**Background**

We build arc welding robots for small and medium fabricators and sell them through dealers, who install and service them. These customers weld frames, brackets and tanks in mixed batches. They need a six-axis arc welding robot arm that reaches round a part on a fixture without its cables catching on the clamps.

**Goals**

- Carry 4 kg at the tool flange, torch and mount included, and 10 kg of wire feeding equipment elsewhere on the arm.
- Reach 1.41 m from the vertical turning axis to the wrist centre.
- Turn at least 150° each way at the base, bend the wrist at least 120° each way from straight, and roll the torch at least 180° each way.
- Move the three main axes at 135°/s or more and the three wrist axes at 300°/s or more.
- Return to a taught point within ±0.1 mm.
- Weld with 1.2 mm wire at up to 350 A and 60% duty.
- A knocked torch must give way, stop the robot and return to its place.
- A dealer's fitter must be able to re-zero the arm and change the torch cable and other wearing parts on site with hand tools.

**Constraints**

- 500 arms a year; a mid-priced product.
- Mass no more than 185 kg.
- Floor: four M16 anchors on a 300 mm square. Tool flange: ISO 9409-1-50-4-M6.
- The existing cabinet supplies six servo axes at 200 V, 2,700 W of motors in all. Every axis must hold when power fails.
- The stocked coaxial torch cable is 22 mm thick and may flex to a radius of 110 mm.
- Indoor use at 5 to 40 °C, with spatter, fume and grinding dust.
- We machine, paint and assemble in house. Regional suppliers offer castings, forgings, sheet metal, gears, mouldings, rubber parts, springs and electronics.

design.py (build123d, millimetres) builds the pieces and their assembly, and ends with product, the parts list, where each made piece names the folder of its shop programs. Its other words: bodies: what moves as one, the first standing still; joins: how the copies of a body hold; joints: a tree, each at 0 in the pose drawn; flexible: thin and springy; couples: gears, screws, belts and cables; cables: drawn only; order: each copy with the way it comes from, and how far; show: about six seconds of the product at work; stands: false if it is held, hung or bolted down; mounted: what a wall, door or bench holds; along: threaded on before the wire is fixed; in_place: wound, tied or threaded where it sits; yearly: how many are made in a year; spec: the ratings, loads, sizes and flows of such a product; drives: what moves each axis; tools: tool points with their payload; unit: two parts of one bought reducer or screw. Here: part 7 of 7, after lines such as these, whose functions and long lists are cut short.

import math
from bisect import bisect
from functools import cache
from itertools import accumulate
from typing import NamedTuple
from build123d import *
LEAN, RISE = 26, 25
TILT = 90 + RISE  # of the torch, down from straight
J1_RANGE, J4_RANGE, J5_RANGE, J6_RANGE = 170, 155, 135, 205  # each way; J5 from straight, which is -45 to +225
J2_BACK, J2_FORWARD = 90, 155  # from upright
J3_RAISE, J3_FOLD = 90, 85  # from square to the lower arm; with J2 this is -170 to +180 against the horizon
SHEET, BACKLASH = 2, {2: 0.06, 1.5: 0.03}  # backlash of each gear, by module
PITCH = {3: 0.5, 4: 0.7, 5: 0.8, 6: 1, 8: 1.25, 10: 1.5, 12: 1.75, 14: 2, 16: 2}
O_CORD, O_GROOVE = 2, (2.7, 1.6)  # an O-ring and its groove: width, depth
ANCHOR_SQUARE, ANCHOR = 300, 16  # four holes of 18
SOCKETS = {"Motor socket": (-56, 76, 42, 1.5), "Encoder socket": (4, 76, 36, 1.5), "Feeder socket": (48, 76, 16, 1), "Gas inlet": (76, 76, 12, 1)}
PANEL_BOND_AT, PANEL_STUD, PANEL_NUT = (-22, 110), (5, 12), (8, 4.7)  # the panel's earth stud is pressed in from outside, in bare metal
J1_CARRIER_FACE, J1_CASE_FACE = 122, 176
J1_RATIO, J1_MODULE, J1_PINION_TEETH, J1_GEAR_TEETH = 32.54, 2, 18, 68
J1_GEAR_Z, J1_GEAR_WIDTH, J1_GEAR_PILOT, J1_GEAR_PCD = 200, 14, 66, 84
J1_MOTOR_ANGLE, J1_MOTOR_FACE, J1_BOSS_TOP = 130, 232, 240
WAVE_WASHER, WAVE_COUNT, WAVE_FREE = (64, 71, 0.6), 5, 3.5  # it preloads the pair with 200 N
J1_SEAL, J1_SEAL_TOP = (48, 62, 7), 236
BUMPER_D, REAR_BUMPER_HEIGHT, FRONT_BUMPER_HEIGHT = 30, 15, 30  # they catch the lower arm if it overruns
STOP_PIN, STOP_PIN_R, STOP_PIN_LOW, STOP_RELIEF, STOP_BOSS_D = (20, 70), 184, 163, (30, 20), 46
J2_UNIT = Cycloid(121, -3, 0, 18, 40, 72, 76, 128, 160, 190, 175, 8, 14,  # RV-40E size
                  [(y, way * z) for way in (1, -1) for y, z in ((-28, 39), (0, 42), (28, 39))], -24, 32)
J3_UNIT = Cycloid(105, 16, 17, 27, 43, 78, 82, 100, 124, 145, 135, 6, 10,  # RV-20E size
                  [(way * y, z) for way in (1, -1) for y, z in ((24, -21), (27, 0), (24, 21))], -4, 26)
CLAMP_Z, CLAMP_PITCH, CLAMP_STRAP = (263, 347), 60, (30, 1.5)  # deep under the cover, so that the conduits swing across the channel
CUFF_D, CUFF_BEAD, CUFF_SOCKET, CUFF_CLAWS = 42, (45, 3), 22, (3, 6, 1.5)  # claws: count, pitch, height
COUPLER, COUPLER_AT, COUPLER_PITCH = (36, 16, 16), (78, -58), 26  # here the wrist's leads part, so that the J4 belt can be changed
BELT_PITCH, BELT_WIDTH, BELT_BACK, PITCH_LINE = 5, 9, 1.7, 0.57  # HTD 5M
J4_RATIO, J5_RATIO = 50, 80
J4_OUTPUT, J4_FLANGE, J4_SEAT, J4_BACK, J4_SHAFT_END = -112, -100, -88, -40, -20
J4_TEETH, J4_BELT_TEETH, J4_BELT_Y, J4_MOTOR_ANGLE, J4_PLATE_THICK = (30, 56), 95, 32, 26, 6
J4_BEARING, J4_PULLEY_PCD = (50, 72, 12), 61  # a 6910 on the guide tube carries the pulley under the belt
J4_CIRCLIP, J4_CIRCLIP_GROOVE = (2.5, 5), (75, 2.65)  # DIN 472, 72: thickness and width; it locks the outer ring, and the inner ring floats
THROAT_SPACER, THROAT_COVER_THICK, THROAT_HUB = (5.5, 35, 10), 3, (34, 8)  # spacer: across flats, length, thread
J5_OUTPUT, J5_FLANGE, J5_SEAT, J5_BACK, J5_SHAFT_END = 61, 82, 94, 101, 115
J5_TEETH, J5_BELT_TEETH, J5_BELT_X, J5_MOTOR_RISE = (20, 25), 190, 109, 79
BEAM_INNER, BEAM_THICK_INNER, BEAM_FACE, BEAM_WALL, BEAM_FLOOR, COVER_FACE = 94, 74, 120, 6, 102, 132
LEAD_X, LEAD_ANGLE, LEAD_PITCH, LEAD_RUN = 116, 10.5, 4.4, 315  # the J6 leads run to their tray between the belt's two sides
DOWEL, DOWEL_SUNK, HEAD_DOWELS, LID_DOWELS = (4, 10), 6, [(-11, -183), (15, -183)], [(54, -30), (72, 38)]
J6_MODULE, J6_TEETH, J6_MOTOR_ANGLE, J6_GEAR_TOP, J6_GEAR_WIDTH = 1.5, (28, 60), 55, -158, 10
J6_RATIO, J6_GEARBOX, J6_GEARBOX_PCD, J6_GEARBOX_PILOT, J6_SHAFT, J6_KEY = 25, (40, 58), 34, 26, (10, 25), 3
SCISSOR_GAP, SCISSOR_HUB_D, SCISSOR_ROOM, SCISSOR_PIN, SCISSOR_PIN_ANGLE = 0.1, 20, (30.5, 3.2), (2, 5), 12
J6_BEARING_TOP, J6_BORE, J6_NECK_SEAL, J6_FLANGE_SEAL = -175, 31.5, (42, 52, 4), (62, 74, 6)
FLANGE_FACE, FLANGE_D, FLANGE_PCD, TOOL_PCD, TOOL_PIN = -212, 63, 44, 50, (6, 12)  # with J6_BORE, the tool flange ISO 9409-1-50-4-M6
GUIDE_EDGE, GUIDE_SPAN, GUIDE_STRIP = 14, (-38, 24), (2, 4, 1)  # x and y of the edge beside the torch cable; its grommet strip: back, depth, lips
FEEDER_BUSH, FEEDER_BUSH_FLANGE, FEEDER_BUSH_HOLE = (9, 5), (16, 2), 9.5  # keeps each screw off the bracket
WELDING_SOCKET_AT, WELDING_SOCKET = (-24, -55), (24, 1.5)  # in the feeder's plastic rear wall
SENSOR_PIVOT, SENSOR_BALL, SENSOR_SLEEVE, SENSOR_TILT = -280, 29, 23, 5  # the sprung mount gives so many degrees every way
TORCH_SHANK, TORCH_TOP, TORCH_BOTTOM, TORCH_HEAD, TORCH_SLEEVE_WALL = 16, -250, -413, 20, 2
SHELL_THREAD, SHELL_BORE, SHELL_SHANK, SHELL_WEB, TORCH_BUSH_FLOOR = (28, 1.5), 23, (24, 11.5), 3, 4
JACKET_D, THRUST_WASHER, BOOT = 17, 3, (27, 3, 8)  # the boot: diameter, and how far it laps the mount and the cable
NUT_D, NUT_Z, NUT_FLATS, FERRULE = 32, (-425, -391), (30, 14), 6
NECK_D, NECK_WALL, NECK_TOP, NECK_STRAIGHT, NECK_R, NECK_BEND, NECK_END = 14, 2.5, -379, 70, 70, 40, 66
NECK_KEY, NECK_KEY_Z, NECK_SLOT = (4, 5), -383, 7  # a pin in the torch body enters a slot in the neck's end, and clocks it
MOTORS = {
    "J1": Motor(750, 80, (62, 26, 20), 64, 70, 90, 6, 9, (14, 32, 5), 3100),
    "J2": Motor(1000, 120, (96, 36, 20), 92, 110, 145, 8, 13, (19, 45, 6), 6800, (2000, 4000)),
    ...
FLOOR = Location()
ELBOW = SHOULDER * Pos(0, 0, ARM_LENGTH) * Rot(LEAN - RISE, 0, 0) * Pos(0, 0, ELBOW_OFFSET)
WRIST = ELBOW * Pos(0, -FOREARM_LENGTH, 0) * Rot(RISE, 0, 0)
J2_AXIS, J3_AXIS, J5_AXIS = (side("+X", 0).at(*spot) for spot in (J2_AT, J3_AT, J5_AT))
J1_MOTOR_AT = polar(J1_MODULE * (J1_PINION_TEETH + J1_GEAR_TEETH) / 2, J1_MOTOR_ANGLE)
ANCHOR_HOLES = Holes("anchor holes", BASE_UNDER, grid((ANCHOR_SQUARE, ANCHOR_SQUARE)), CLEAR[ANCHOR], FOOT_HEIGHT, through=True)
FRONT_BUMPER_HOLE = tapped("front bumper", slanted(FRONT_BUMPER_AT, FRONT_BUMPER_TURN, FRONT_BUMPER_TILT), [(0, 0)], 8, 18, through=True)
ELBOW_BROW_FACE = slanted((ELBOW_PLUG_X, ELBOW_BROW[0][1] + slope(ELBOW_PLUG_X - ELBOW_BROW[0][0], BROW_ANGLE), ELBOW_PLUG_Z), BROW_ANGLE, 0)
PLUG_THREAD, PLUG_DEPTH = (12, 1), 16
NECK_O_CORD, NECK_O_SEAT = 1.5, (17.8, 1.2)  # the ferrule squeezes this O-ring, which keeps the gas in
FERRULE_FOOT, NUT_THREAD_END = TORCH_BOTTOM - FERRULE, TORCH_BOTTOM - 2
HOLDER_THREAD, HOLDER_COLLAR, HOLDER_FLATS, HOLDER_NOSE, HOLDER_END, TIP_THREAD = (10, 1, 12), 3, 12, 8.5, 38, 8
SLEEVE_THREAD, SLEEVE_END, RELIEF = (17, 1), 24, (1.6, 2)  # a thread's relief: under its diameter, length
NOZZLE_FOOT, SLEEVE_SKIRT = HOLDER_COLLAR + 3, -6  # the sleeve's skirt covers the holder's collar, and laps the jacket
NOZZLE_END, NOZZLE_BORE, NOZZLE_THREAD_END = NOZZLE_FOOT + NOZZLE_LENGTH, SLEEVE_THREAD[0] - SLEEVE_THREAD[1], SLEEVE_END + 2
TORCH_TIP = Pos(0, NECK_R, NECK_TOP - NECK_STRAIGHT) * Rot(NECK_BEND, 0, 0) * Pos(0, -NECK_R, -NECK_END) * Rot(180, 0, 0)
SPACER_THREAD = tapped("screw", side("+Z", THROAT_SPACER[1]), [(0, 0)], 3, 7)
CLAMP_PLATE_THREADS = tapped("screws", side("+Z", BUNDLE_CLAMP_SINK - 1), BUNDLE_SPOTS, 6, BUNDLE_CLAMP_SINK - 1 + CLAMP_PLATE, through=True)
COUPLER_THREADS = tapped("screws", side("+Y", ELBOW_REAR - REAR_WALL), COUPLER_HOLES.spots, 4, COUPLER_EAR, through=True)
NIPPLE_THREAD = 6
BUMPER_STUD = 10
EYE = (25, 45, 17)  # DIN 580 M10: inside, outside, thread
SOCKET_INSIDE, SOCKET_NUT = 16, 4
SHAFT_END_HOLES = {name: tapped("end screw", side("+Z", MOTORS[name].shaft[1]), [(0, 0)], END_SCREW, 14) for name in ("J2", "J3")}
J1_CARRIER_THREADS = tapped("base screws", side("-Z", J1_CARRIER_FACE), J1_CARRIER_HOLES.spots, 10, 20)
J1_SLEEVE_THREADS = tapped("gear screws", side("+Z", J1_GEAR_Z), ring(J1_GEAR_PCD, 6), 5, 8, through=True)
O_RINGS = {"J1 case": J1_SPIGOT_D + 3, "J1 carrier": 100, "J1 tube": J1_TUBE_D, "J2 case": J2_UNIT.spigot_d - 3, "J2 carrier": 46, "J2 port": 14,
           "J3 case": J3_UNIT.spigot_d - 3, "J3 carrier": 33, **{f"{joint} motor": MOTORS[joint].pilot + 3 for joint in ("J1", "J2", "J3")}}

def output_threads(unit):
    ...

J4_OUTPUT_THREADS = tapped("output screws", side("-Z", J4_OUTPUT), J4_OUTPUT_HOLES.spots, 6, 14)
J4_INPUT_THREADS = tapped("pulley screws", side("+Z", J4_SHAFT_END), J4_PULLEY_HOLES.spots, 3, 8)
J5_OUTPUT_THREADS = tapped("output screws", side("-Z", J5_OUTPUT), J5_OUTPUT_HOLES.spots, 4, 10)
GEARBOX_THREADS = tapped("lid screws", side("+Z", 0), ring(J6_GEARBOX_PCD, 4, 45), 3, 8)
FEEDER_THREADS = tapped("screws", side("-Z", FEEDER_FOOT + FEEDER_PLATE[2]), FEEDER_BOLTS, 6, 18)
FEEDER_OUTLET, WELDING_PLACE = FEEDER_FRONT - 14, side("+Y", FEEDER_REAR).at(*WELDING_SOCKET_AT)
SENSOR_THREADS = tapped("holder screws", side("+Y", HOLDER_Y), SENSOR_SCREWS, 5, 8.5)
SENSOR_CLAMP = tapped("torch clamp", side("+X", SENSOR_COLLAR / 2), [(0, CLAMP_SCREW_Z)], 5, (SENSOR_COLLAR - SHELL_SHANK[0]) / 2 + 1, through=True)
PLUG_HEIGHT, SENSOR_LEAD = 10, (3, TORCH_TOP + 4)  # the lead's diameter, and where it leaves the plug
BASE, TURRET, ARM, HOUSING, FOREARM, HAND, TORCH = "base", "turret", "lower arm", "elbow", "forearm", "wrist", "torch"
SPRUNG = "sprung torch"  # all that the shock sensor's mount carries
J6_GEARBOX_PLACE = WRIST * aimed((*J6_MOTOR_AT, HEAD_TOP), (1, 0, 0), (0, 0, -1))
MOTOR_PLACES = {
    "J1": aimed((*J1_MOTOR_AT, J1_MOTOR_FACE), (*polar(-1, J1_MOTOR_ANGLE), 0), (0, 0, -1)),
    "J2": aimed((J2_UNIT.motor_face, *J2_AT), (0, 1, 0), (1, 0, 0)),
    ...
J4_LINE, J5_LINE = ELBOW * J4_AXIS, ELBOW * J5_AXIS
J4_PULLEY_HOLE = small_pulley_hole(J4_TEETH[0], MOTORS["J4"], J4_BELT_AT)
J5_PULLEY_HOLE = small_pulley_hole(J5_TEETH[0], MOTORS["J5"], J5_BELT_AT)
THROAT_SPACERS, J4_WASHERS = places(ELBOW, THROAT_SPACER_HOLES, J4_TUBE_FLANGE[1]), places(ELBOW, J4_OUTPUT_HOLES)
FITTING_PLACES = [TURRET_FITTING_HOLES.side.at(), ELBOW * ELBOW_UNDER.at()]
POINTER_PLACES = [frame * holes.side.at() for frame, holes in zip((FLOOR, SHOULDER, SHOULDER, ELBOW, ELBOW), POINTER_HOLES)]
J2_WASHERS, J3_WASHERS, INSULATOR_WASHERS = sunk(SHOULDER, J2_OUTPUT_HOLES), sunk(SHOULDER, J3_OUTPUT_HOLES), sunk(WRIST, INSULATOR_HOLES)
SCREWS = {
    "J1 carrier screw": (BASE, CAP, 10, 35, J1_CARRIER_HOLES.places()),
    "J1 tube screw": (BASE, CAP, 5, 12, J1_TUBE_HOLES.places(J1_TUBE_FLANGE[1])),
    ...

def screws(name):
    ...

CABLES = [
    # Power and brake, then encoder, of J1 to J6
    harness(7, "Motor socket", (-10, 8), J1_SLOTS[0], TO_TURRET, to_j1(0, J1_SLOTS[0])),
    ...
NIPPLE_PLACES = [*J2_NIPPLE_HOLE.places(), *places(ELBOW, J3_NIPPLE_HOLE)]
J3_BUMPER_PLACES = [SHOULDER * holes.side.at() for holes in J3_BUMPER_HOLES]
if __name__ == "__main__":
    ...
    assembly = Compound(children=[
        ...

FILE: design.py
        *screws("Turret plate bolt"),  # Turret plate bolt
        *screws("Turret clamp screw"),  # Turret clamp screw
        *screws("Zero plate screw"),  # Zero plate screw
        *screws("J1 pointer screw"),  # J1 pointer screw
        *screws("J2 case screw"),  # J2 case screw
        *screws("J2 motor screw"),  # J2 motor screw
        *screws("J2 end screw"),  # J2 end screw
        *screws("J2 output screw"),  # J2 output screw
        *screws("J3 output screw"),  # J3 output screw
        *screws("Grease plug"),  # Grease plug
        *screws("Arm bonding screw"),  # Arm bonding screw
        *screws("Clamp screw"),  # Clamp screw
        *screws("Harness cover screw"),  # Harness cover screw
        *screws("Arm pointer screw"),  # Arm pointer screw
        *screws("J3 case screw"),  # J3 case screw
        *screws("J3 motor screw"),  # J3 motor screw
        *screws("J3 end screw"),  # J3 end screw
        *screws("J4 case screw"),  # J4 case screw
        *screws("J4 pulley screw"),  # J4 pulley screw
        *screws("J4 motor pulley screw"),  # J4 motor pulley screw
        *screws("J4 motor screw"),  # J4 motor screw
        *screws("J4 plate screw"),  # J4 plate screw
        *screws("Elbow fitting screw"),  # Elbow fitting screw
        *screws("Coupler screw"),  # Coupler screw
        *screws("Elbow plate screw"),  # Elbow plate screw
        *screws("Rear cover screw"),  # Rear cover screw
        *screws("Lead guard screw"),  # Lead guard screw
        *screws("Bracket screw"),  # Bracket screw
        *screws("Feeder screw"),  # Feeder screw
        *screws("Saddle screw"),  # Saddle screw
        *screws("J4 output screw"),  # J4 output screw
        *screws("J4 tube screw"),  # J4 tube screw
        *screws("Throat cover screw"),  # Throat cover screw
        *screws("Forearm pointer screw"),  # Forearm pointer screw
        *screws("Vent plug"),  # Vent plug
        *screws("J5 case screw"),  # J5 case screw
        *screws("J5 pulley screw"),  # J5 pulley screw
        *screws("J5 motor pulley screw"),  # J5 motor pulley screw
        *screws("J5 motor screw"),  # J5 motor screw
        *screws("J5 plate screw"),  # J5 plate screw
        *screws("Lead tray screw"),  # Lead tray screw
        *screws("Forearm cover screw"),  # Forearm cover screw
        *screws("J5 output screw"),  # J5 output screw
        *screws("Head screw"),  # Head screw
        *screws("Small head screw"),  # Small head screw
        *screws("J6 lid screw"),  # J6 lid screw
        *screws("Gearbox screw"),  # Gearbox screw
        *screws("J6 pinion screw"),  # J6 pinion screw
        *screws("Retainer screw"),  # Retainer screw
        *screws("J6 grease plug"),  # J6 grease plug
        *screws("Bush screw"),  # Bush screw
        *screws("Wrist cover screw"),  # Wrist cover screw
        *screws("Guide screw"),  # Guide screw
        *screws("Flange screw"),  # Flange screw
        *screws("Adapter screw"),  # Adapter screw
        *screws("Insulator screw"),  # Insulator screw
        *screws("Holder screw"),  # Holder screw
        *screws("Sensor screw"),  # Sensor screw
        *screws("Torch clamp screw"),  # Torch clamp screw
    ])


# ================================================================ Product
def copies(*names):
    """Copies by name: a piece's name alone stands for all its copies."""
    return [copy for name in names for copy in
            ([name] if name.rpartition("-")[2].isdigit() else [f"{name}-{k + 1}" for k in range(len(SCREWS[name][4]) if name in SCREWS else COUNTS.get(name, 1))])]


def made(name, material, finish, **more):
    return {name: {"folder": name.lower().replace(" ", "_"), "material": material, "finish": finish, **more}}


def bought(name, parts, finish="steel", material="steel", threads=None):
    """The parts of one bought unit, each with its grams."""
    return {part: {"bought": name, "finish": finish.get(part, "steel") if isinstance(finish, dict) else finish, "material": material, "grams": grams,
                   **({"threads": threads[part]} if part in (threads or {}) else {})} for part, grams in parts.items()}


def thread(male, d, pitch, start, end, at=Location()):
    return [{"male": male, "d": d, "pitch": pitch, "from": list((at * Pos(0, 0, start)).position), "to": list((at * Pos(0, 0, end)).position)}]


OIL_SEAL = ", oil seal on the shaft"  # for the motors whose shafts stand in a grease room


def servo(joint, name="", **more):
    motor = MOTORS[joint]
    shares = {"stator": 0.52, "rotor": 0.2, "brake": 0.22, "encoder": 0.06}
    parts = {f"{joint} {part}": round(share * motor.grams) for part, share in shares.items()} | {f"{joint} {part.replace('_', ' ')}": grams for part, grams in more.items()}
    finish = {part: "steel" if part.endswith(("rotor", "carrier")) else "aluminium" if part in ("J4 stator", "J6 gearbox") else BLACK for part in parts}
    threads = {f"{joint} rotor": SHAFT_END_HOLES[joint].threads()} if joint in SHAFT_END_HOLES else {"J6 gearbox": GEARBOX_THREADS.threads()}
    return bought(f"AC servo motor {motor.watts} W 200 V, {motor.rpm[0]} rpm rated and {motor.rpm[1]} top, {motor.side} square, with 24 V brake and absolute encoder{name}", parts, finish, threads=threads)


def motor_parts(joint):
    return [f"{joint} {part}" for part in ("stator", "brake", "encoder")]


def heading(frame, vector):
    return [round(v, 5) for v in (frame * Pos(*vector)).position - frame.position]


def hinge(name, on, moves, frame, axis=(0, 0, 1), **more):
    return {"name": name, "type": "hinge", "on": on, "moves": moves, "at": list(frame.position), "axis": heading(frame, axis), **more}


def put(*names, frame=FLOOR, by=None, travel=60):
    step = {"put": [copy for name in names for copy in ([name] if name[0] == "@" else copies(name))]}
    return [step | ({"from": heading(frame, by), "travel": travel} if by else {})]


def fasten(*names, more=4):
    """A step for each set of screws that go in the same way."""
    found = []
    for name in names:
        ways = {}
        for copy, place in zip(copies(name), SCREWS[name][4]):
            ways.setdefault(tuple(v + 0.0 for v in heading(place, UP)), []).append(copy)
        found += [{"put": group, "from": list(by), "travel": SCREWS[name][3] + more} for by, group in ways.items()]
    return found


def group(name, *parts):
    return [{"group": name, "steps": [step for part in parts for step in part]}]


def motor_group(joint, *parts):
    return group(f"{joint} motor", put(*motor_parts(joint), f"{joint} rotor"), *parts)


def reducer_group(joint):
    return group(f"{joint} reducer", put(f"{joint} case", f"{joint} carrier"), [{"put": copies(f"{joint} case O-ring"), "in_place": "opened"}])


UP, DOWN, LEFT, RIGHT, REAR, FRONT = (0, 0, 1), (0, 0, -1), (1, 0, 0), (-1, 0, 0), (0, 1, 0), (0, -1, 0)
WHITE, BLUE, BLACK = "#f2f0f2 paint", "#1a1ea6 paint", "#17171c paint"
IRON, CASTING = "cast iron", "aluminium A356"  # the foundry delivers lower arm, elbow, forearm and wrist body heat-treated to T6
STEEL_SHEET, STRONG_SHEET, ALUMINIUM, BRASS = "steel DC01", "structural steel S355", "aluminium 6061-T6", "brass C360"
BRASS_SHEET, LIGHT_SHEET, GEAR_STEEL, RUBBER, LAMINATE = "brass C260", "aluminium 5052-H32", "case-hardening steel 16MnCr5", "rubber NBR", "phenolic laminate"
COUNTS = {"Base hatch": 2, "Anchor bolt": 4, "Anchor washer": 4, "Conduit clamp": 2, "Saddle nut": 2, "Lead clip": 2, "Lifting eye": 2, "J3 bumper": 2,
          "J2 output washer": len(J2_WASHERS), "J3 output washer": len(J3_WASHERS), "Head dowel": 2, "Lid dowel": 2, "Adapter dowel": 2, "Holder dowel": 3, "Scissor pin": 2,
          "J4 output washer": len(J4_WASHERS), "Throat spacer": len(THROAT_SPACERS), "Feeder bush": 4, "Feeder washer": 4, "Insulator washer": 4, "J1 bearing inner": 2, "J6 bearing inner": 2, "J6 bearing outer": 2}

GROMMETS = {"J2 lead grommet": "slit grommet 24, two holes", "J3 lead grommet": "slit grommet 24, long, two holes", "Rear grommet": "slit grommet 36, five holes",
            "Torch grommet": "grommet 36 / 23", "J4 tube grommet": "slit grommet 46, for a pipe of 28 and four leads", "Elbow plug": "blind grommet 25 for a wall of 6",
            "Harness clamp insert": "slit multi-cable insert 32 for a pipe clamp", "Turret clamp insert": "slit multi-cable insert 32 for a pipe clamp, turned",
            "Elbow insert": "slit multi-cable plug 36", "Forearm insert": "slit multi-cable plug 26",
            "Lower cuff": "slit end cuff with claws for spiral conduit 38, eleven holes", "Upper cuff": "slit end cuff with claws for spiral conduit 38, ten holes"}
GASKETS = "Box gasket", "Panel gasket", "Elbow gasket", "Rear gasket", "Forearm gasket", "J6 gasket"
SEALS = {"J1 tube seal": J1_SEAL, "J6 flange seal": J6_FLANGE_SEAL, "J6 neck seal": J6_NECK_SEAL}
SOCKET_NAMES = {"Motor socket": "bulkhead socket, 37 poles, 500 V 23 A", "Encoder socket": "bulkhead socket, 41 poles, 60 V 3 A",
                "Feeder socket": "bulkhead socket, 10 poles, 60 V 5 A", "Gas inlet": "bulkhead gas coupling for 6 mm hose"}
MEMBERS = {
    BASE: [],
    TURRET: ["Turret", "Turret hood", "Turret plate", "Lifting eye", "Stop pin", "Front bumper", "Rear bumper", "Zero pointer-1", "Zero plate", "Conduit guide flange", "Conduit guide", "J2 lead grommet",
             "Harness clamp-3", "Harness clamp-4", "Turret clamp insert", "Clamp nut plate",
             "J1 case", "J1 case O-ring", "J1 bearing outer-2", "J1 wave washer", "J1 tube seal", *motor_parts("J1"), "J1 motor O-ring", "J2 case", "J2 case O-ring", *motor_parts("J2"), "J2 motor O-ring", "Grease nipple-1"],
    "J1 input": ["J1 centre pinion", "J1 centre gear", "J1 bearing inner"],
    "J1 rotor": ["J1 rotor", "J1 pinion"],
    "J2 rotor": ["J2 rotor", "J2 input gear"],
    ARM: ["Lower arm", "Harness cover", "Conduit clamp", "Lower cuff", "Upper cuff", "J3 bumper", "Earth lug-2", "Zero pointer-2", "J3 pointer", "J2 output washer", "J3 output washer",
          "J2 carrier", "J2 carrier O-ring", "J2 port O-ring", "J3 carrier", "J3 carrier O-ring"],
    HOUSING: ["Elbow housing", "Elbow plate", "Rear cover", "Elbow plug", "Rear grommet", "Torch grommet", "Conduit flange", "Conduit collar", "J3 lead grommet", "Wrist socket", "Wrist plug",
              "Elbow gasket", "Rear gasket", "Lead guard", "Elbow insert",
              "J3 case", "J3 case O-ring", *motor_parts("J3"), "J3 motor O-ring", "Grease nipple-2",
              "J4 circular spline", "J4 belt", "J4 motor plate", *motor_parts("J4"), "Feeder bracket", "Cable saddle", "Saddle nut", "Feeder insulator", "Feeder washer",
              "Feeder bush", "Feeder foot", "Feeder housing", "Feeder gear cap", "Welding socket"],
    "J3 rotor": ["J3 rotor", "J3 input gear"],
    "J4 input": ["J4 wave generator", "J4 pulley", "J4 bearing outer", "J4 circlip"],
    "J4 rotor": ["J4 rotor", "J4 motor pulley"],
    FOREARM: ["Forearm", "Forearm cover", "Forearm gasket", "Forearm insert", "Zero pointer-3", "J5 pointer", "J4 flexspline", "J4 guide tube", "J4 bearing inner", "J4 tube grommet", "Lead clip", "Lead tray",
              "J4 output washer", "Throat spacer", "Throat cover", "Cable pipe", "J5 circular spline", "J5 belt", "J5 motor plate", *motor_parts("J5")],
    "J5 input": ["J5 wave generator", "J5 pulley", "J5 pulley flange"],
    "J5 rotor": ["J5 rotor", "J5 motor pulley"],
    HAND: ["Wrist body", "Wrist cover", "Cable guide", "Guide grommet", "J5 flexspline", "J5 guide tube", "Lead drum", "J6 housing", "J6 lid", "J6 bearing outer", "J6 retainer", "J6 flange seal", "J6 neck seal", "Cable bush",
           "Head dowel", "Lid dowel", "J6 gasket", "J6 gearbox", *motor_parts("J6")],
    "J6 input": ["J6 planet carrier", "J6 pinion", "J6 scissor gear", "Scissor spring", "Scissor pin"],
    "J6 rotor": ["J6 rotor"],
    TORCH: ["J6 spindle", "J6 bearing inner", "Tool flange", "Tool dowel", "Torch adapter", "Adapter dowel", "Torch insulator", "Insulator washer", "Sensor holder", "Holder dowel", "Holder diamond pin", "Shock sensor", "Sensor switch"],
    SPRUNG: ["Sensor mount", "Torch body", "Torch bush", "Torch sleeve", "Torch shell", "Neck key", "Torch cable plug", "Plug boot", "Neck nut", "Neck ferrule", "Neck washer", "Neck O-ring",
             "Torch neck", "Neck jacket", "Tip holder", "Nozzle sleeve", "Contact tip", "Gas nozzle"],
}

product = {
    "name": "Six-axis arc welding robot, 4 kg, with through-arm torch cable",
    "yearly": 500,
    "pieces": {
        **made("Base", IRON, BLUE), **made("Base hatch", STEEL_SHEET, BLUE), **made("Stop block", "steel C45", BLUE),
        **made("Connector box", CASTING, BLUE), **made("Box lid", STEEL_SHEET, BLUE), **made("Rear panel", STEEL_SHEET, BLUE), **made("Battery board", "FR4", "green plastic"),
        **made("J1 centre gear", GEAR_STEEL, "steel"), **made("J1 pinion", GEAR_STEEL, "steel"), **made("J1 guide tube", "steel C45", "blackened steel"),
        **made("J1 liner", "acetal (POM)", "white plastic"), **{name: piece for gasket in GASKETS for name, piece in made(gasket, RUBBER, "black rubber").items()},
        **made("Turret", IRON, WHITE), **made("Turret hood", CASTING, WHITE), **made("Turret plate", STEEL_SHEET, WHITE),
        **made("Zero pointer", BRASS_SHEET, "brass"), **made("J3 pointer", BRASS_SHEET, "brass"), **made("J5 pointer", BRASS_SHEET, "brass"), **made("Zero plate", BRASS_SHEET, "brass"),
        **made("Lower arm", CASTING, WHITE), **made("Harness cover", LIGHT_SHEET, WHITE),
        **made("Elbow housing", CASTING, WHITE), **made("Elbow plate", STEEL_SHEET, WHITE), **made("Rear cover", STEEL_SHEET, WHITE), **made("Lead guard", STEEL_SHEET, WHITE),
        **made("J4 pulley", "steel C45", "blackened steel"), **made("J4 guide tube", ALUMINIUM, "aluminium"), **made("J4 motor plate", "mild steel S235", WHITE),
        **made("Throat cover", ALUMINIUM, WHITE), **made("Cable pipe", LAMINATE, "#7a2c18 plastic"), **made("J5 pulley flange", ALUMINIUM, "aluminium"),
        **made("Feeder bracket", STRONG_SHEET, WHITE), **made("Cable saddle", STRONG_SHEET, WHITE), **made("Feeder insulator", LAMINATE, "black plastic"),
        **made("Forearm", CASTING, WHITE), **made("Forearm cover", CASTING, WHITE), **made("J5 pulley", ALUMINIUM, "aluminium"), **made("J5 motor plate", "mild steel S235", "zinc steel"),
        **made("Wrist body", CASTING, WHITE), **made("Wrist cover", CASTING, WHITE), **made("Cable guide", STRONG_SHEET, WHITE), **made("J5 guide tube", ALUMINIUM, "aluminium"),
        **made("Lead drum", ALUMINIUM, "aluminium"), **made("Lead tray", "acetal (POM)", "white plastic"),
        **made("J6 housing", ALUMINIUM, WHITE), **made("J6 lid", ALUMINIUM, WHITE), **made("J6 spindle", "alloy steel 42CrMo4", "steel"),
        **made("J6 pinion", GEAR_STEEL, "steel"), **made("J6 scissor gear", GEAR_STEEL, "steel"), **made("Scissor spring", "spring steel", "steel"),
        **made("J6 retainer", "steel C45", "blackened steel"), **made("Cable bush", "acetal (POM)", "#24243a plastic"),
        **made("Tool flange", "alloy steel 42CrMo4", "blackened steel"), **made("Torch adapter", ALUMINIUM, "#3a3a44 paint"),
        **made("Torch insulator", LAMINATE, "#7a2c18 plastic"), **made("Sensor holder", ALUMINIUM, BLACK),
        **made("Torch body", BRASS, "brass", threads=thread(False, *PLUG_THREAD, TORCH_TOP, TORCH_TOP - PLUG_DEPTH)),
        **made("Torch bush", LAMINATE, "#7a2c18 plastic"), **made("Torch sleeve", LAMINATE, "#7a2c18 plastic"), **made("Neck washer", LAMINATE, "#7a2c18 plastic"),
        **made("Torch shell", BRASS, "nickel", threads=thread(True, *SHELL_THREAD, TORCH_BOTTOM, NUT_Z[1])),
        **made("Neck nut", BRASS, "nickel", threads=thread(False, *SHELL_THREAD, NUT_Z[1], NUT_THREAD_END)), **made("Neck ferrule", BRASS, "brass"),
        **made("Torch neck", "copper", "copper", threads=thread(False, *HOLDER_THREAD[:2], 0, -HOLDER_THREAD[2] - 2, TORCH_TIP)),
        **made("Tip holder", BRASS, "brass", threads=thread(True, *HOLDER_THREAD[:2], -HOLDER_THREAD[2], -RELIEF[1]) + thread(False, 6, 1, HOLDER_END, HOLDER_END - TIP_THREAD)
               + thread(True, *HOLDER_THREAD[:2], SLEEVE_END, HOLDER_COLLAR + RELIEF[1])),
        **bought(f"glass braid sleeving coated with silicone, {NECK_D} x {JACKET_D}, 260 C, 4 kV", {"Neck jacket": 16}, "#22262a plastic", "silicone"),
        **bought("insulating boot for the end fitting of a torch cable", {"Plug boot": 5}, "#d89a38 plastic", "silicone"),
        **bought("nozzle insulator of glass-bonded mica, 400 C, M10 x 1 in M17 x 1, with skirt", {"Nozzle sleeve": 10}, "#d8d2c4 plastic", "ceramic",
                 {"Nozzle sleeve": thread(False, *HOLDER_THREAD[:2], HOLDER_COLLAR, SLEEVE_END) + thread(True, *SLEEVE_THREAD, SLEEVE_END, NOZZLE_FOOT + RELIEF[1])}),
        **made("Gas nozzle", "copper", "blackened steel", threads=thread(False, *SLEEVE_THREAD, NOZZLE_FOOT, NOZZLE_THREAD_END)),  # black oxide on copper
        **servo("J1", OIL_SEAL), **servo("J2", OIL_SEAL), **servo("J3", OIL_SEAL),
        **servo("J4"), **servo("J5"), **servo("J6", f", on a two-stage precision planetary gearbox {J6_RATIO}:1, under 3 arcmin", gearbox=300, planet_carrier=120),
        **bought(f"hollow cycloidal reducer RV-50C, {J1_RATIO}:1, 490 N m", {"J1 case": 5400, "J1 carrier": 8300, "J1 centre pinion": 860},
                 threads={"J1 carrier": J1_CARRIER_THREADS.threads(), "J1 centre pinion": J1_SLEEVE_THREADS.threads()}),
        **bought(f"cycloidal reducer RV-40E, {J2_UNIT.ratio}:1, 412 N m", {"J2 case": 3600, "J2 carrier": 5500, "J2 input gear": 220}, threads={"J2 carrier": output_threads(J2_UNIT).threads()}),
        **bought(f"cycloidal reducer RV-20E, {J3_UNIT.ratio}:1, 167 N m", {"J3 case": 1700, "J3 carrier": 2900, "J3 input gear": 110}, threads={"J3 carrier": output_threads(J3_UNIT).threads()}),
        **bought(f"large-bore strain wave reducer unit, FBS type, size 32, bore 55, {J4_RATIO}:1, 43 N m", {"J4 circular spline": 1700, "J4 flexspline": 1500, "J4 wave generator": 600},
                 threads={"J4 flexspline": J4_OUTPUT_THREADS.threads(), "J4 wave generator": J4_INPUT_THREADS.threads()}),
        **bought(f"strain wave reducer unit, size 17, bore 19, keyed input, {J5_RATIO}:1, 29 N m", {"J5 circular spline": 380, "J5 flexspline": 480, "J5 wave generator": 100},
                 threads={"J5 flexspline": J5_OUTPUT_THREADS.threads()}),
        **bought("ball bearing 6811 2RS, 55 x 72 x 9", {"J1 bearing inner": 30, "J1 bearing outer": 53}),
        **bought("ball bearing 6910 2RS, 50 x 72 x 12", {"J4 bearing inner": 45, "J4 bearing outer": 85}),
        **bought("angular contact ball bearing 71811 2RS, 55 x 72 x 9, preloaded pair, back to back", {"J6 bearing inner": 30, "J6 bearing outer": 53}),
        "J1 wave washer": {"bought": "wave spring washer %g x %g x %g, %d waves, %g mm free" % (*WAVE_WASHER, WAVE_COUNT, WAVE_FREE), "finish": "blackened steel", "material": "spring steel", "flexible": True},
        "J4 circlip": {"bought": f"circlip DIN 472, {J4_BEARING[1]} x {J4_CIRCLIP[0]}", "finish": "blackened steel", "material": "spring steel", "flexible": True},
        **bought(f"toothed belt HTD {J4_BELT_TEETH * BELT_PITCH}-5M-{BELT_WIDTH}", {"J4 belt": 16}, "black rubber", "rubber"),
        **bought(f"toothed belt HTD {J5_BELT_TEETH * BELT_PITCH}-5M-{BELT_WIDTH}", {"J5 belt": 34}, "black rubber", "rubber"),
        **bought(f"flanged pulley HTD 5M, {J4_TEETH[0]} teeth", {"J4 motor pulley": 55}, "aluminium", "aluminium", {"J4 motor pulley": J4_PULLEY_HOLE.threads()}),
        **bought(f"flanged pulley HTD 5M, {J5_TEETH[0]} teeth", {"J5 motor pulley": 24}, "aluminium", "aluminium", {"J5 motor pulley": J5_PULLEY_HOLE.threads()}),
        **{name + " O-ring": {"bought": f"ORING {bore}x{O_CORD}", "finish": "black rubber", "material": "rubber NBR"} for name, bore in O_RINGS.items()},
        "Neck O-ring": {"bought": f"ORING {NECK_D}x{NECK_O_CORD}", "finish": "black rubber", "material": "rubber FKM"},
        **bought("grease nipple DIN 71412 A, M6", {"Grease nipple": 3}, "zinc steel", threads={"Grease nipple": thread(True, 6, PITCH[6], 0, -NIPPLE_THREAD)}),
        **bought("grease nipple DIN 71412 C, M6, on an extension", {"J1 grease nipple": 16}, "zinc steel", threads={"J1 grease nipple": thread(True, 6, PITCH[6], 0, -NIPPLE_THREAD)}),
        **{name: part for seal, size in SEALS.items() for name, part in bought("shaft seal %d x %d x %d" % size, {seal: 12}, "black rubber", "rubber NBR").items()},
        **{name: part for bumper, height in (("Front bumper", FRONT_BUMPER_HEIGHT), ("Rear bumper", REAR_BUMPER_HEIGHT), ("J3 bumper", REAR_BUMPER_HEIGHT)) for name, part in bought(
            f"rubber buffer {BUMPER_D} x {height} with M8 stud", {bumper: 12 + height}, "black rubber", "rubber", {bumper: thread(True, 8, PITCH[8], 0, -BUMPER_STUD)}).items()},
        **bought("eye bolt DIN 580 M10", {"Lifting eye": 110}, "#eeeadc paint", threads={"Lifting eye": thread(True, 10, PITCH[10], 0, -EYE[2])}),
        **{name: {"bought": grommet, "finish": "black rubber", "material": "rubber"} for name, grommet in GROMMETS.items()},
        **bought(f"grommet strip for sheet of {SHEET}, {GUIDE_SPAN[1] - GUIDE_SPAN[0]} long", {"Guide grommet": 1}, "#e8e8e8 plastic", "PA6"),
        **bought("flanged fitting with claws for spiral conduit 38", {"Conduit flange": 14, "Conduit collar": 10}, {"Conduit flange": "#f2f0f2 plastic", "Conduit collar": "black plastic"}, "PA6"),
        **bought("flanged bell mouth for spiral conduit 38", {"Conduit guide flange": 12, "Conduit guide": 4}, {"Conduit guide flange": "#f2f0f2 plastic", "Conduit guide": "black plastic"}, "PA6"),
        **bought(f"push-in cable clip, {LEAD_X - BEAM_FLOOR} stand-off, for a hole of 5", {"Lead clip": 1}, "white plastic", "PA6"),
        **bought("ring cable lug DIN 46234, 5 - 2.5", {"Earth lug": 1}, "tin", "copper"),
        "Panel stud": {"bought": "STUD M%dx%d" % PANEL_STUD, "finish": "zinc steel"}, "Panel stud nut": {"bought": f"ISO4032 M{PANEL_STUD[0]}", "finish": "zinc steel"},
        **bought("serrated lock washer DIN 6798 A 5.3", {"Panel stud washer": 0.4}, "zinc steel", "spring steel"),
        **bought("hexagon spacer M3 x %d, with stud" % THROAT_SPACER[1], {"Throat spacer": 7}, "zinc steel", threads={"Throat spacer": thread(True, 3, PITCH[3], 0, -THROAT_SPACER[2]) + SPACER_THREAD.threads()}),
        **bought("keyed plug and socket, 24 poles, 250 V 5 A", {"Wrist socket": 12, "Wrist plug": 8}, "black plastic", "PBT-GF30", {"Wrist socket": COUPLER_THREADS.threads()}),
        **bought("pipe saddle for %d, %g x %g" % (CUFF_D, *CLAMP_STRAP), {"Conduit clamp": 48}, "zinc steel"), **bought("half of a pipe clamp DIN 3015-1, group 4, 32", {"Harness clamp": 20}, "green plastic", "PP"),
        **bought("nut plate of a pipe clamp DIN 3015-1, group 4", {"Clamp nut plate": 46}, "zinc steel", threads={"Clamp nut plate": CLAMP_PLATE_THREADS.threads()}),
        **bought("insulating shoulder bush for M6, %g x %g" % FEEDER_BUSH, {"Feeder bush": 1}, "black plastic", "PA6-GF30"),
        **bought("hardened washer ISO 7092 M14, 300 HV", {"J2 output washer": 5}, "blackened steel"), **bought("hardened washer ISO 7092 M10, 300 HV", {"J3 output washer": 2}, "blackened steel"),
        **bought("welding socket 350 A, screwed into the feeder's rear wall", {"Welding socket": 52}, "brass", "brass", {"Welding socket": thread(True, *WELDING_SOCKET, 0, -SOCKET_INSIDE)}),
        **{name: part for socket, (_, _, d, pitch) in SOCKETS.items() for name, part in bought(SOCKET_NAMES[socket], {socket: round(d * d / 11), socket + " nut": round(d / 3)}, "nickel", "brass",
           {socket: thread(True, d, pitch, 0, -SOCKET_INSIDE), socket + " nut": thread(False, d, pitch, 0, SOCKET_NUT)}).items()},
        **bought("lithium thionyl chloride pack 3.6 V 5.2 Ah, primary, with fuse, lugs and plug", {"Battery": 50}, "black plastic", "ABS"),
        **bought("four-roll wire feeder 42 V 65 W with gas valve", {"Feeder foot": 160, "Feeder housing": 3600, "Feeder gear cap": 60},
                 {"Feeder foot": WHITE, "Feeder housing": "#101014 plastic", "Feeder gear cap": "#3c3c70 paint"}, "PA6-GF30",
                 {"Feeder housing": FEEDER_THREADS.threads() + thread(False, *WELDING_SOCKET, 0, -SOCKET_INSIDE - 3, WELDING_PLACE)}),
        **bought(f"torch shock sensor, trips at 30 N, gives {SENSOR_TILT} degrees, 24 V contact", {"Shock sensor": 300, "Sensor mount": 80, "Sensor switch": 50},
                 {"Shock sensor": "#22222e paint", "Sensor mount": "nickel", "Sensor switch": "#2e3660 plastic"}, "aluminium", {"Shock sensor": SENSOR_THREADS.threads(), "Sensor mount": SENSOR_CLAMP.threads()}),
        **bought("end fitting of the coaxial torch cable, 350 A", {"Torch cable plug": 45}, "brass", "brass", {"Torch cable plug": thread(True, *PLUG_THREAD, 0, 2 - PLUG_DEPTH)}),
        **bought("contact tip M6 x 8, CuCrZr, for 1.2 wire", {"Contact tip": 11}, "copper", "copper", {"Contact tip": thread(True, 6, PITCH[6], 0, -6)}),
        **bought("socket head anchor bolt M16, class 12.9, drawn down to the floor", {"Anchor bolt": 84}, "blackened steel"),
        **{name: {"bought": "ISO2338 %dx%d" % size} for name, size in (
            ("Stop pin", STOP_PIN), ("Neck key", NECK_KEY), *((f"{part} dowel", DOWEL) for part in ("Head", "Lid", "Adapter", "Holder")))},
        **{name: {"bought": "diamond locating pin %d x %d, hardened, shank ground to m6" % size, "finish": "steel", "material": "steel"} for name, size in (("Tool dowel", TOOL_PIN), ("Holder diamond pin", DOWEL))},
        "Scissor pin": {"bought": "coiled spring pin ISO 8750, %d x %d" % SCISSOR_PIN, "finish": "steel", "material": "spring steel"},
        "Anchor washer": {"bought": "ISO7089 M16", "finish": "blackened steel"}, "Earth washer": {"bought": "ISO7089 M8"},
        "J4 output washer": {"bought": "ISO7089 M6", "finish": "blackened steel"},
        "Feeder washer": {"bought": "ISO7089 M6"}, "Insulator washer": {"bought": "ISO7089 M6", "finish": "blackened steel"}, "Saddle nut": {"bought": "ISO7040 M6"},
        **{name: {"bought": f"{standard} M{size}x{length}", "finish": "blackened steel"} for name, (_, standard, size, length, _) in SCREWS.items()},
    },
    "bodies": {body: copies(*names, *(name for name, screw in SCREWS.items() if screw[0] == body)) for body, names in MEMBERS.items()},
    "joins": [
        ["Stop pin-1", "Turret-1", "press"], ["J1 tube seal-1", "Turret-1", "press"], ["J1 liner-1", "J1 guide tube-1", "snap"], ["J4 bearing outer-1", "J4 pulley-1", "press"],
        ["J1 bearing inner-1", "J1 centre pinion-1", "press"], ["J1 bearing inner-2", "J1 centre pinion-1", "press"],
        ["J2 lead grommet-1", "Turret-1", "press"], ["J3 lead grommet-1", "Elbow housing-1", "press"], ["Elbow plug-1", "Elbow housing-1", "press"],
        ["Rear grommet-1", "Elbow housing-1", "press"], ["Torch grommet-1", "Rear cover-1", "press"], ["J4 tube grommet-1", "J4 guide tube-1", "press"], ["Guide grommet-1", "Cable guide-1", "glue"],
        *([clip, "Forearm-1", "press"] for clip in copies("Lead clip")), ["J5 guide tube-1", "Wrist body-1", "press"], ["Lead drum-1", "J5 guide tube-1", "press"],
        ["J6 bearing inner-1", "J6 spindle-1", "press"], ["J6 bearing inner-2", "J6 spindle-1", "press"], ["J6 flange seal-1", "J6 retainer-1", "press"],
        ["J6 neck seal-1", "J6 lid-1", "press"],
        *([dowel, "J6 housing-1", "press"] for dowel in copies("Head dowel", "Lid dowel")), *([dowel, "Torch adapter-1", "press"] for dowel in copies("Tool dowel", "Adapter dowel")),
        *([dowel, "Sensor holder-1", "press"] for dowel in copies("Holder dowel", "Holder diamond pin")), ["Neck key-1", "Torch body-1", "press"],
        ["Scissor pin-1", "J6 pinion-1", "press"], ["Scissor pin-2", "J6 scissor gear-1", "press"], ["Elbow insert-1", "Elbow housing-1", "press"], ["Forearm insert-1", "Forearm-1", "press"],
        *(["Turret clamp insert-1", half, "clamp"] for half in ("Harness clamp-3", "Harness clamp-4")), ["Lower cuff-1", "Conduit clamp-1", "clamp"], ["Upper cuff-1", "Conduit clamp-2", "clamp"],
        ["Feeder gear cap-1", "Feeder housing-1", "press"], *(["Harness clamp insert-1", half, "clamp"] for half in ("Harness clamp-1", "Harness clamp-2")),
        ["Panel stud-1", "Rear panel-1", "press"], ["J5 pulley flange-1", "J5 pulley-1", "press"], ["Cable pipe-1", "Throat cover-1", "glue"], ["Plug boot-1", "Sensor mount-1", "press"],
        # Epoxy, cured in a jig that clocks the shell's flat to the neck's key
        ["Torch bush-1", "Torch body-1", "glue"], ["Torch sleeve-1", "Torch body-1", "glue"], ["Torch shell-1", "Torch bush-1", "glue"],
        ["Neck ferrule-1", "Torch neck-1", "solder"],  # silver brazed by torch, before the jacket is drawn on
    ],
    "joints": [
        hinge("J1", BASE, TURRET, Pos(0, 0, J1_CASE_FACE), range=[-J1_RANGE, J1_RANGE]),
        hinge("J2", TURRET, ARM, J2_AXIS * Pos(0, 0, J2_UNIT.flange), range=[LEAN - J2_BACK, LEAN + J2_FORWARD]),
        hinge("J3", ARM, HOUSING, ELBOW * J3_AXIS * Pos(0, 0, J3_UNIT.flange), range=[RISE - LEAN - J3_RAISE, RISE - LEAN + J3_FOLD]),
        hinge("J4", HOUSING, FOREARM, J4_LINE * Pos(0, 0, J4_FLANGE), range=[-J4_RANGE, J4_RANGE]),
        hinge("J5", FOREARM, HAND, J5_LINE * Pos(0, 0, J5_FLANGE), range=[-J5_RANGE - TILT, J5_RANGE - TILT]),
        hinge("J6", HAND, TORCH, WRIST * Pos(0, 0, J6_BEARING_TOP), range=[-J6_RANGE, J6_RANGE]),
        hinge("J1 input", TURRET, "J1 input", Pos(0, 0, J1_GEAR_Z)), hinge("J1 rotor", TURRET, "J1 rotor", Pos(*J1_MOTOR_AT, J1_MOTOR_FACE)),
        hinge("J2 rotor", TURRET, "J2 rotor", MOTOR_PLACES["J2"]), hinge("J3 rotor", HOUSING, "J3 rotor", MOTOR_PLACES["J3"]),
        hinge("J4 input", HOUSING, "J4 input", J4_LINE * Pos(0, 0, J4_BACK)), hinge("J4 rotor", HOUSING, "J4 rotor", MOTOR_PLACES["J4"], DOWN),
        hinge("J5 input", FOREARM, "J5 input", J5_LINE * Pos(0, 0, J5_BACK)), hinge("J5 rotor", FOREARM, "J5 rotor", MOTOR_PLACES["J5"]),
        hinge("J6 input", HAND, "J6 input", J6_GEARBOX_PLACE, DOWN), hinge("J6 rotor", HAND, "J6 rotor", MOTOR_PLACES["J6"], DOWN),
        hinge("shock sensor", TORCH, SPRUNG, WRIST * Pos(0, 0, SENSOR_PIVOT), holds_by=copies("Sensor mount", "Shock sensor"))
        | {"type": "ball", "range": dict.fromkeys(("tilt", "lean", "turn"), [-SENSOR_TILT, SENSOR_TILT])},
    ],
    "couples": [
        {"follows": "J1 input", "drive": "J1", "ratio": -J1_RATIO, "between": copies("J1 centre pinion", "J1 carrier"), "unit": True},
        {"follows": "J1 rotor", "drive": "J1 input", "ratio": -J1_GEAR_TEETH / J1_PINION_TEETH, "between": copies("J1 pinion", "J1 centre gear")},
        {"follows": "J2 rotor", "drive": "J2", "ratio": J2_UNIT.ratio, "between": copies("J2 input gear", "J2 carrier"), "unit": True},
        {"follows": "J3 rotor", "drive": "J3", "ratio": -J3_UNIT.ratio, "between": copies("J3 input gear", "J3 carrier"), "unit": True},
        {"follows": "J4 input", "drive": "J4", "ratio": -J4_RATIO, "between": copies("J4 wave generator", "J4 flexspline"), "unit": True},
        {"follows": "J4 rotor", "drive": "J4 input", "between": copies("J4 motor pulley", "J4 pulley"), "belt": "J4 belt-1"},
        {"follows": "J5 input", "drive": "J5", "ratio": -J5_RATIO, "between": copies("J5 wave generator", "J5 flexspline"), "unit": True},
        {"follows": "J5 rotor", "drive": "J5 input", "between": copies("J5 motor pulley", "J5 pulley"), "belt": "J5 belt-1"},
        {"follows": "J6 input", "drive": "J6", "ratio": -J6_TEETH[1] / J6_TEETH[0], "between": copies("J6 pinion", "J6 spindle")},
        {"follows": "J6 rotor", "drive": "J6 input", "ratio": J6_RATIO, "between": copies("J6 rotor", "J6 planet carrier"), "unit": True},
    ],
    # Motor torque x ratio x efficiency, or the reducer's rating where that is lower. Rated motor torques: 2.39, 4.77, 2.63, 0.64, 0.32 and 0.32 N m.
    "drives": [{"joint": joint, "by": copies(f"{joint} stator", f"{joint} rotor"), "rated": rated, "peak": peak, "speed": speed, "brake": True} for joint, rated, peak, speed in (
        ("J1", 225, 670, 150), ("J2", 412, 1029, 160), ("J3", 167, 412, 170), ("J4", 28, 85, 340), ("J5", 24, 56, 340), ("J6", 12, 36, 520))],
    "tools": [{"on": "Tool flange-1", "at": list((WRIST * Pos(0, 0, FLANGE_FACE)).position), "payload_kg": 4}],
    # Supply, all from the cabinet through the rear panel; its two-channel stop circuit opens the drives' contactor and the brake rail.
    #   Motors, 3 x 200 V from one drive each, by the Motor socket and one cable each: J1 4.5 / 13 A (0.75 mm2), J2 6 / 18 A (1.25 mm2),
    #     J3 3.5 / 10 A (0.75 mm2), J4 1.6 / 4.9 A (0.3 mm2), J5 and J6 0.9 / 2.8 A (0.2 mm2), rated / peak. Each drive limits its current, behind the cabinet's breaker.
    #   Earth: a core in each motor cable bonds the link that carries the motor; base and lower arm have a lead and a screw of their own, the rear panel a lead and a stud.
    #     The Earth screw outside the connector box takes the cell's earth strap.
    #   Brakes, 24 V 2.6 A in all, from one relay output each, by two more cores of the motor cables.
    #   Encoders, 5 V 0.9 A in all and one serial pair each, by the Encoder socket and the grey cables.
    #   Encoder back-up, 3.6 V under 1 mA, from the Battery through the Battery board to the rear of the Encoder socket.
    #   Feed motor 42 V 3 A, gas valve 24 V 0.3 A and the shock sensor's contact, which is in the stop circuit, by the Feeder socket; the sensor's pair goes on in the torch cable.
    #   Welding current, to 350 A at 36 V and 60% duty, does not pass the robot: the welding source's own lead of 70 mm2 hangs in free air beside the wire conduit,
    #     is strapped to the Lead guard, and plugs into the Welding socket in the feeder. It goes on by the feeder's lead and clamp and the torch cable, and returns through the work.
    #     Only the torch's core is at that voltage, inside its own insulation; the Torch insulator is a second barrier. The Feeder insulator and Feeder bushes keep it off the elbow.
    #   Shielding gas by the Gas inlet, the feeder's valve and the torch cable.
    "cables": CABLES,
    "order": [
        *put("Base"),
        *put("Connector box", by=REAR), *fasten("Box screw"), *put("Earth washer", by=LEFT), *fasten("Earth screw"),
        *put("Battery board", "Battery", by=UP, travel=140), *fasten("Board screw", "Battery screw"),
        # The harness is clamped in the box here, and lies coiled under the deck until the joints are built.
        *({"put": copies(part), "path": [[0, 0, 10], [0, 20, 0], [0, 0, 120]]} for part in ("Harness clamp-2", "Harness clamp insert", "Harness clamp-1")), *fasten("Harness clamp screw", more=90),
        *put("Earth lug-1", by=UP, travel=140), *fasten("Box bonding screw", more=140), *put("Box gasket", by=UP), *put("Box lid", by=UP), *fasten("Lid screw"),
        *group("rear panel", put("Rear panel"), put("Panel stud", by=REAR), put(*SOCKETS, by=REAR), put(*(name + " nut" for name in SOCKETS), by=FRONT),
               *(put(part, by=FRONT) for part in ("Panel stud washer", "Earth lug-3", "Panel stud nut"))),
        *put("Panel gasket", by=REAR), *put("@rear panel", by=REAR), *fasten("Panel screw"),
        *group("turret",
               put("Turret"), put("Stop pin", "J1 tube seal", by=DOWN, travel=80), put("J1 wave washer", by=DOWN),
               group("J1 input", put("J1 centre pinion"), put("J1 centre gear", by=UP), fasten("J1 gear screw"),
                     put("J1 bearing outer-1", "J1 bearing inner-1", by=DOWN), put("J1 bearing outer-2", "J1 bearing inner-2", by=UP)),
               group("J1 reducer", put("J1 case", "J1 carrier"), put("@J1 input", by=UP), put("J1 case O-ring", by=UP), put("J1 carrier O-ring", by=DOWN)),
               put("@J1 reducer", by=DOWN, travel=90), fasten("J1 case screw")),
        *put("@turret", by=UP, travel=90), *fasten("J1 carrier screw"), *put("J1 tube O-ring", by=DOWN, travel=120),
        *group("J1 tube", put("J1 guide tube"), put("J1 liner", by=DOWN, travel=150)), *put("@J1 tube", by=DOWN, travel=250),
        *fasten("J1 tube screw", "J1 grease plug"), *put("J1 grease nipple", by=DOWN, travel=120),

        *motor_group("J1", put("J1 motor O-ring", by=DOWN), put("J1 pinion", by=DOWN), fasten("J1 pinion screw")),
        *put("@J1 motor", by=UP, travel=150), *fasten("J1 motor screw"),
        *put("Stop block", by=FRONT), *fasten("Stop block screw"),
        *reducer_group("J2"), *put("@J2 reducer", by=LEFT, travel=200), *fasten("J2 case screw"), *put("J2 carrier O-ring", "J2 port O-ring", by=LEFT),
        *motor_group("J2", put("J2 motor O-ring", by=LEFT), put("J2 input gear", by=LEFT), fasten("J2 end screw")),
        *put("@J2 motor", by=RIGHT, travel=120), *fasten("J2 motor screw"),
        *put("Lower arm", by=LEFT, travel=150), *put("J2 output washer", by=LEFT), *fasten("J2 output screw"),
        *group("elbow",
               put("Elbow housing"), reducer_group("J3"), put("@J3 reducer", by=LEFT, travel=160), fasten("J3 case screw"), put("J3 carrier O-ring", by=LEFT),
               motor_group("J3", put("J3 motor O-ring", by=LEFT), put("J3 input gear", by=LEFT), fasten("J3 end screw")),
               put("@J3 motor", by=RIGHT, travel=100), fasten("J3 motor screw"),
               group("J4 reducer", put("J4 circular spline", "J4 flexspline", "J4 wave generator"), put("J4 pulley", frame=ELBOW, by=REAR), fasten("J4 pulley screw", more=60),
                     put("J4 bearing outer", "J4 bearing inner", frame=ELBOW, by=REAR), put("J4 circlip", frame=ELBOW, by=REAR)),
               put("@J4 reducer", frame=ELBOW, by=FRONT, travel=170), fasten("J4 case screw"),
               motor_group("J4", put("J4 motor plate", frame=ELBOW, by=FRONT), fasten("J4 motor screw"), put("J4 motor pulley", frame=ELBOW, by=FRONT), fasten("J4 motor pulley screw")),
               put("@J4 motor", frame=ELBOW, by=REAR, travel=100), [{"put": ["J4 belt-1"], "in_place": "threaded"}], fasten("J4 plate screw"),
               put("Elbow insert", frame=ELBOW, by=DOWN, travel=14), put("Conduit flange", "Conduit collar", frame=ELBOW, by=DOWN, travel=12), fasten("Elbow fitting screw")),
        *put("@elbow", by=RIGHT, travel=220), *put("J3 output washer", by=LEFT), *fasten("J3 output screw", "Grease plug"),
        *put("Forearm", frame=ELBOW, by=FRONT), *put("J4 output washer", frame=ELBOW, by=FRONT), *fasten("J4 output screw"),
        *put("J4 guide tube", frame=ELBOW, by=FRONT, travel=230), *fasten("J4 tube screw"),
        *group("J5 reducer", put("J5 circular spline", "J5 flexspline", "J5 wave generator"),
               group("J5 pulley", put("J5 pulley"), put("J5 pulley flange", by=LEFT)), put("@J5 pulley", by=LEFT), fasten("J5 pulley screw")),
        *put("@J5 reducer", by=RIGHT), *fasten("J5 case screw"),
        *motor_group("J5", put("J5 motor plate", by=LEFT), fasten("J5 motor screw"), put("J5 motor pulley", by=LEFT), fasten("J5 motor pulley screw")),
        *put("@J5 motor", by=LEFT, travel=130), {"put": ["J5 belt-1"], "in_place": "threaded"}, *fasten("J5 plate screw"),
        *put("Wrist body", by=RIGHT), *fasten("J5 output screw"), *put("J5 guide tube", by=RIGHT, travel=80), *put("Lead drum", by=LEFT, travel=30),
        *group("J6 head",
               put("J6 housing"), put("Head dowel", by=LEFT), put("Lid dowel", by=UP), put("J6 bearing outer-2", "J6 bearing inner-2", by=DOWN), put("J6 bearing outer-1", "J6 bearing inner-1", by=DOWN),
               put("J6 retainer", by=DOWN), fasten("Retainer screw"), put("J6 flange seal", by=DOWN), put("J6 spindle", by=UP), put("Tool flange", by=DOWN), fasten("Flange screw"),
               group("J6 drive", put("J6 lid"), put("J6 neck seal", by=DOWN), put(*motor_parts("J6"), "J6 rotor", "J6 gearbox", "J6 planet carrier", by=UP),
                     fasten("Gearbox screw"),
                     group("J6 pinion", put("J6 pinion"), put("Scissor pin-1", by=UP), put("Scissor spring", by=UP),
                           group("scissor gear", put("J6 scissor gear"), put("Scissor pin-2", by=DOWN)), put("@scissor gear", by=UP)),
                     put("@J6 pinion", by=DOWN), fasten("J6 pinion screw")),
               put("J6 gasket", by=UP), put("@J6 drive", by=UP), fasten("J6 lid screw", "J6 grease plug")),
        *put("@J6 head", by=RIGHT, travel=80), *fasten("Head screw", "Small head screw"),
        *(step for k, place in enumerate(NIPPLE_PLACES) for step in put(f"Grease nipple-{k + 1}", frame=place, by=UP, travel=12)),
        # The gears are greased and the harness is drawn up through the joints here; then the covers close.
        *group("turret clamp", put("Clamp nut plate"), *(put(part, by=UP) for part in ("Harness clamp-4", "Turret clamp insert", "Harness clamp-3"))),
        {"put": ["@turret clamp"], "path": [[0, 0, -14], [50, 0, -18], [110, 0, 0]]}, *fasten("Turret clamp screw"),
        *put("Earth lug-2", by=LEFT), *fasten("Arm bonding screw"),
        *put("Conduit guide flange", "Conduit guide", frame=FITTING_PLACES[0], by=UP, travel=15), *fasten("Turret fitting screw"),
        *put("J2 lead grommet", "J3 lead grommet", "Forearm insert", by=RIGHT, travel=30), *put("J4 tube grommet", frame=ELBOW, by=FRONT, travel=20), *put("Lead clip", by=LEFT, travel=30),
        *put("Lead tray", by=LEFT, travel=30), *fasten("Lead tray screw"),
        {"put": copies("Wrist socket", "Wrist plug"), "path": [heading(ELBOW, move) for move in ((0, -20, 0), (-COUPLER_AT[0], 0, -COUPLER_AT[1]), (0, 80, 0))]}, *fasten("Coupler screw"),
        *put("Throat spacer", frame=ELBOW, by=FRONT), *group("cable pipe", put("Throat cover"), put("Cable pipe", frame=ELBOW, by=REAR)),
        *put("@cable pipe", frame=ELBOW, by=FRONT, travel=290), *fasten("Throat cover screw", more=110),
        *put("Lower cuff", "Upper cuff", by=LEFT), *put("Conduit clamp", by=LEFT), *fasten("Clamp screw"), *put("Elbow gasket", "Forearm gasket", by=LEFT),
        *put("Harness cover", "Turret plate", "Elbow plate", "Forearm cover", "Base hatch-1", by=LEFT),
        *put("Base hatch-2", by=RIGHT), *fasten("Harness cover screw", "Turret plate screw", "Turret plate bolt", "Elbow plate screw", "Forearm cover screw", "Hatch screw"),
        *put("Turret hood", by=UP, travel=30), *fasten("Hood screw"),
        *put("Rear gasket", frame=ELBOW, by=REAR), *put("Rear cover", "Lead guard", frame=ELBOW, by=REAR), *fasten("Rear cover screw", "Lead guard screw"),
        *put("Rear grommet", "Torch grommet", frame=ELBOW, by=REAR, travel=20),
        *put("Elbow plug", frame=ELBOW * ELBOW_BROW_FACE.at(), by=UP, travel=15),
        *(step for k, place in enumerate(J3_BUMPER_PLACES) for step in put(f"J3 bumper-{k + 1}", frame=place, by=UP, travel=14)),
        *put("Wrist cover", by=RIGHT, travel=45), *fasten("Wrist cover screw", more=120), *put("Cable bush", by=RIGHT, travel=120), *fasten("Bush screw"),
        *group("cable guide", put("Cable guide"), put("Guide grommet", by=RIGHT)), *put("@cable guide", by=RIGHT), *fasten("Guide screw"),
        *put("Lifting eye", by=UP), *put("Front bumper", frame=FRONT_BUMPER_HOLE.side.at(), by=UP, travel=14), *put("Rear bumper", by=UP, travel=14),
        *put("Zero plate", by=FRONT, travel=10), *fasten("Zero plate screw"),
        *(step for name, place in zip(("Zero pointer-1", "Zero pointer-2", "J3 pointer", "Zero pointer-3", "J5 pointer"), POINTER_PLACES) for step in put(name, frame=place, by=UP, travel=10)),
        *fasten("J1 pointer screw", "Arm pointer screw", "Forearm pointer screw", "Vent plug"),
        *put("Feeder bracket", frame=ELBOW, by=REAR), *fasten("Bracket screw"), *put("Feeder insulator", frame=ELBOW, by=UP, travel=10),
        *put("Feeder foot", "Feeder housing", "Feeder gear cap", frame=ELBOW, by=REAR, travel=250),
        *put("Welding socket", frame=ELBOW, by=REAR, travel=30), *put("Feeder bush", frame=ELBOW, by=DOWN, travel=150), *put("Feeder washer", frame=ELBOW, by=DOWN, travel=150), *fasten("Feeder screw", more=150),
        *put("Cable saddle", frame=ELBOW, by=DOWN, travel=80), *fasten("Saddle screw"), {"put": copies("Saddle nut"), "path": [[-14, 0, 0], heading(ELBOW, (0, 160, 0))]},
        *group("adapter", put("Torch adapter"), put("Tool dowel", by=UP), put("Adapter dowel", by=DOWN)), *put("@adapter", by=DOWN), *fasten("Adapter screw"), *put("Torch insulator", by=DOWN),
        *put("Insulator washer-1", "Insulator washer-2", by=DOWN), *fasten("Insulator screw"),
        *group("torch",
               put("Sensor holder"), put("Holder dowel-1", "Holder dowel-2", by=REAR), put("Holder dowel-3", "Holder diamond pin", by=FRONT),
               put("Shock sensor", "Sensor mount", "Sensor switch", by=FRONT), fasten("Sensor screw"),
               group("torch body", put("Torch body"), put("Neck key", by=LEFT), *(put(part, by=UP, travel=180) for part in ("Torch bush", "Torch sleeve", "Torch shell"))),
               put("@torch body", by=DOWN, travel=130), fasten("Torch clamp screw"), put("Torch cable plug", by=UP), put("Plug boot", by=UP)),
        *put("@torch", by=FRONT), *put("Insulator washer-3", "Insulator washer-4", by=REAR), *fasten("Holder screw", more=40),
        *group("neck",
               put("Torch neck"), put("Neck ferrule", by=UP), put("Neck O-ring", by=UP),
               [{"put": copies(part), "along": core} for part, core in (("Neck jacket", "Torch neck-1"), ("Neck washer", "Neck jacket-1"), ("Neck nut", "Neck jacket-1"))],
               *(put(name, frame=WRIST * TORCH_TIP, by=UP, travel=70) for name in ("Tip holder", "Nozzle sleeve", "Contact tip", "Gas nozzle"))),
        *put("@neck", by=DOWN),
        # Until here the base is on a stand that is open below.
        *({"put": [f"{name}-{k + 1}"], "path": [[0, 0, 30], [2 * x, 0, 0]]} for name in ("Anchor washer", "Anchor bolt") for k, (x, _) in enumerate(ANCHOR_HOLES.spots)),
    ],
    "show": [
        {"move": {"J1": -40, "J2": 48, "J3": 6, "J4": 0, "J5": -54, "J6": 60}, "seconds": 1.4},
        {"move": {"J1": -25, "J2": 58, "J3": 8, "J4": 25, "J5": -72, "J6": 100}, "seconds": 0.7},
        {"move": {"J1": 25, "J2": 58, "J3": 8, "J4": -25, "J5": -72, "J6": 50}, "seconds": 2, "steady": True},
        {"move": {"J1": 35, "J2": 50, "J3": 0, "J4": -50, "J5": -60, "J6": -130}, "seconds": 1},
        {"move": {"J1": 0, "J2": 0, "J3": 0, "J4": 0, "J5": 0, "J6": 0}, "seconds": 1.4},
    ],
    "stands": False,
    "mounted": copies("Base", "Anchor bolt"),
    "spec": {"grams": 166000, "volts": 200, "watts": sum(motor.watts for motor in MOTORS.values()),
             "loads": [{"on": "Tool flange-1", "newtons": 39}, {"on": "Feeder bracket-1", "newtons": 98}],  # 4 kg at the flange, 10 kg behind the elbow
             "mates": [["Base-1", f"holes {ANCHOR_SQUARE}"], ["Tool flange-1", f"PCD {TOOL_PCD}"]],
             "flows": [{"of": "argon", "bar": 0.2, "bore": 1, "in": list((WRIST * Pos(0, 0, TORCH_TOP + PLUG_HEIGHT - 2)).position),
                        "out": list((WRIST * TORCH_TIP * Pos(6, 0, NOZZLE_END - 2)).position)}]},
}
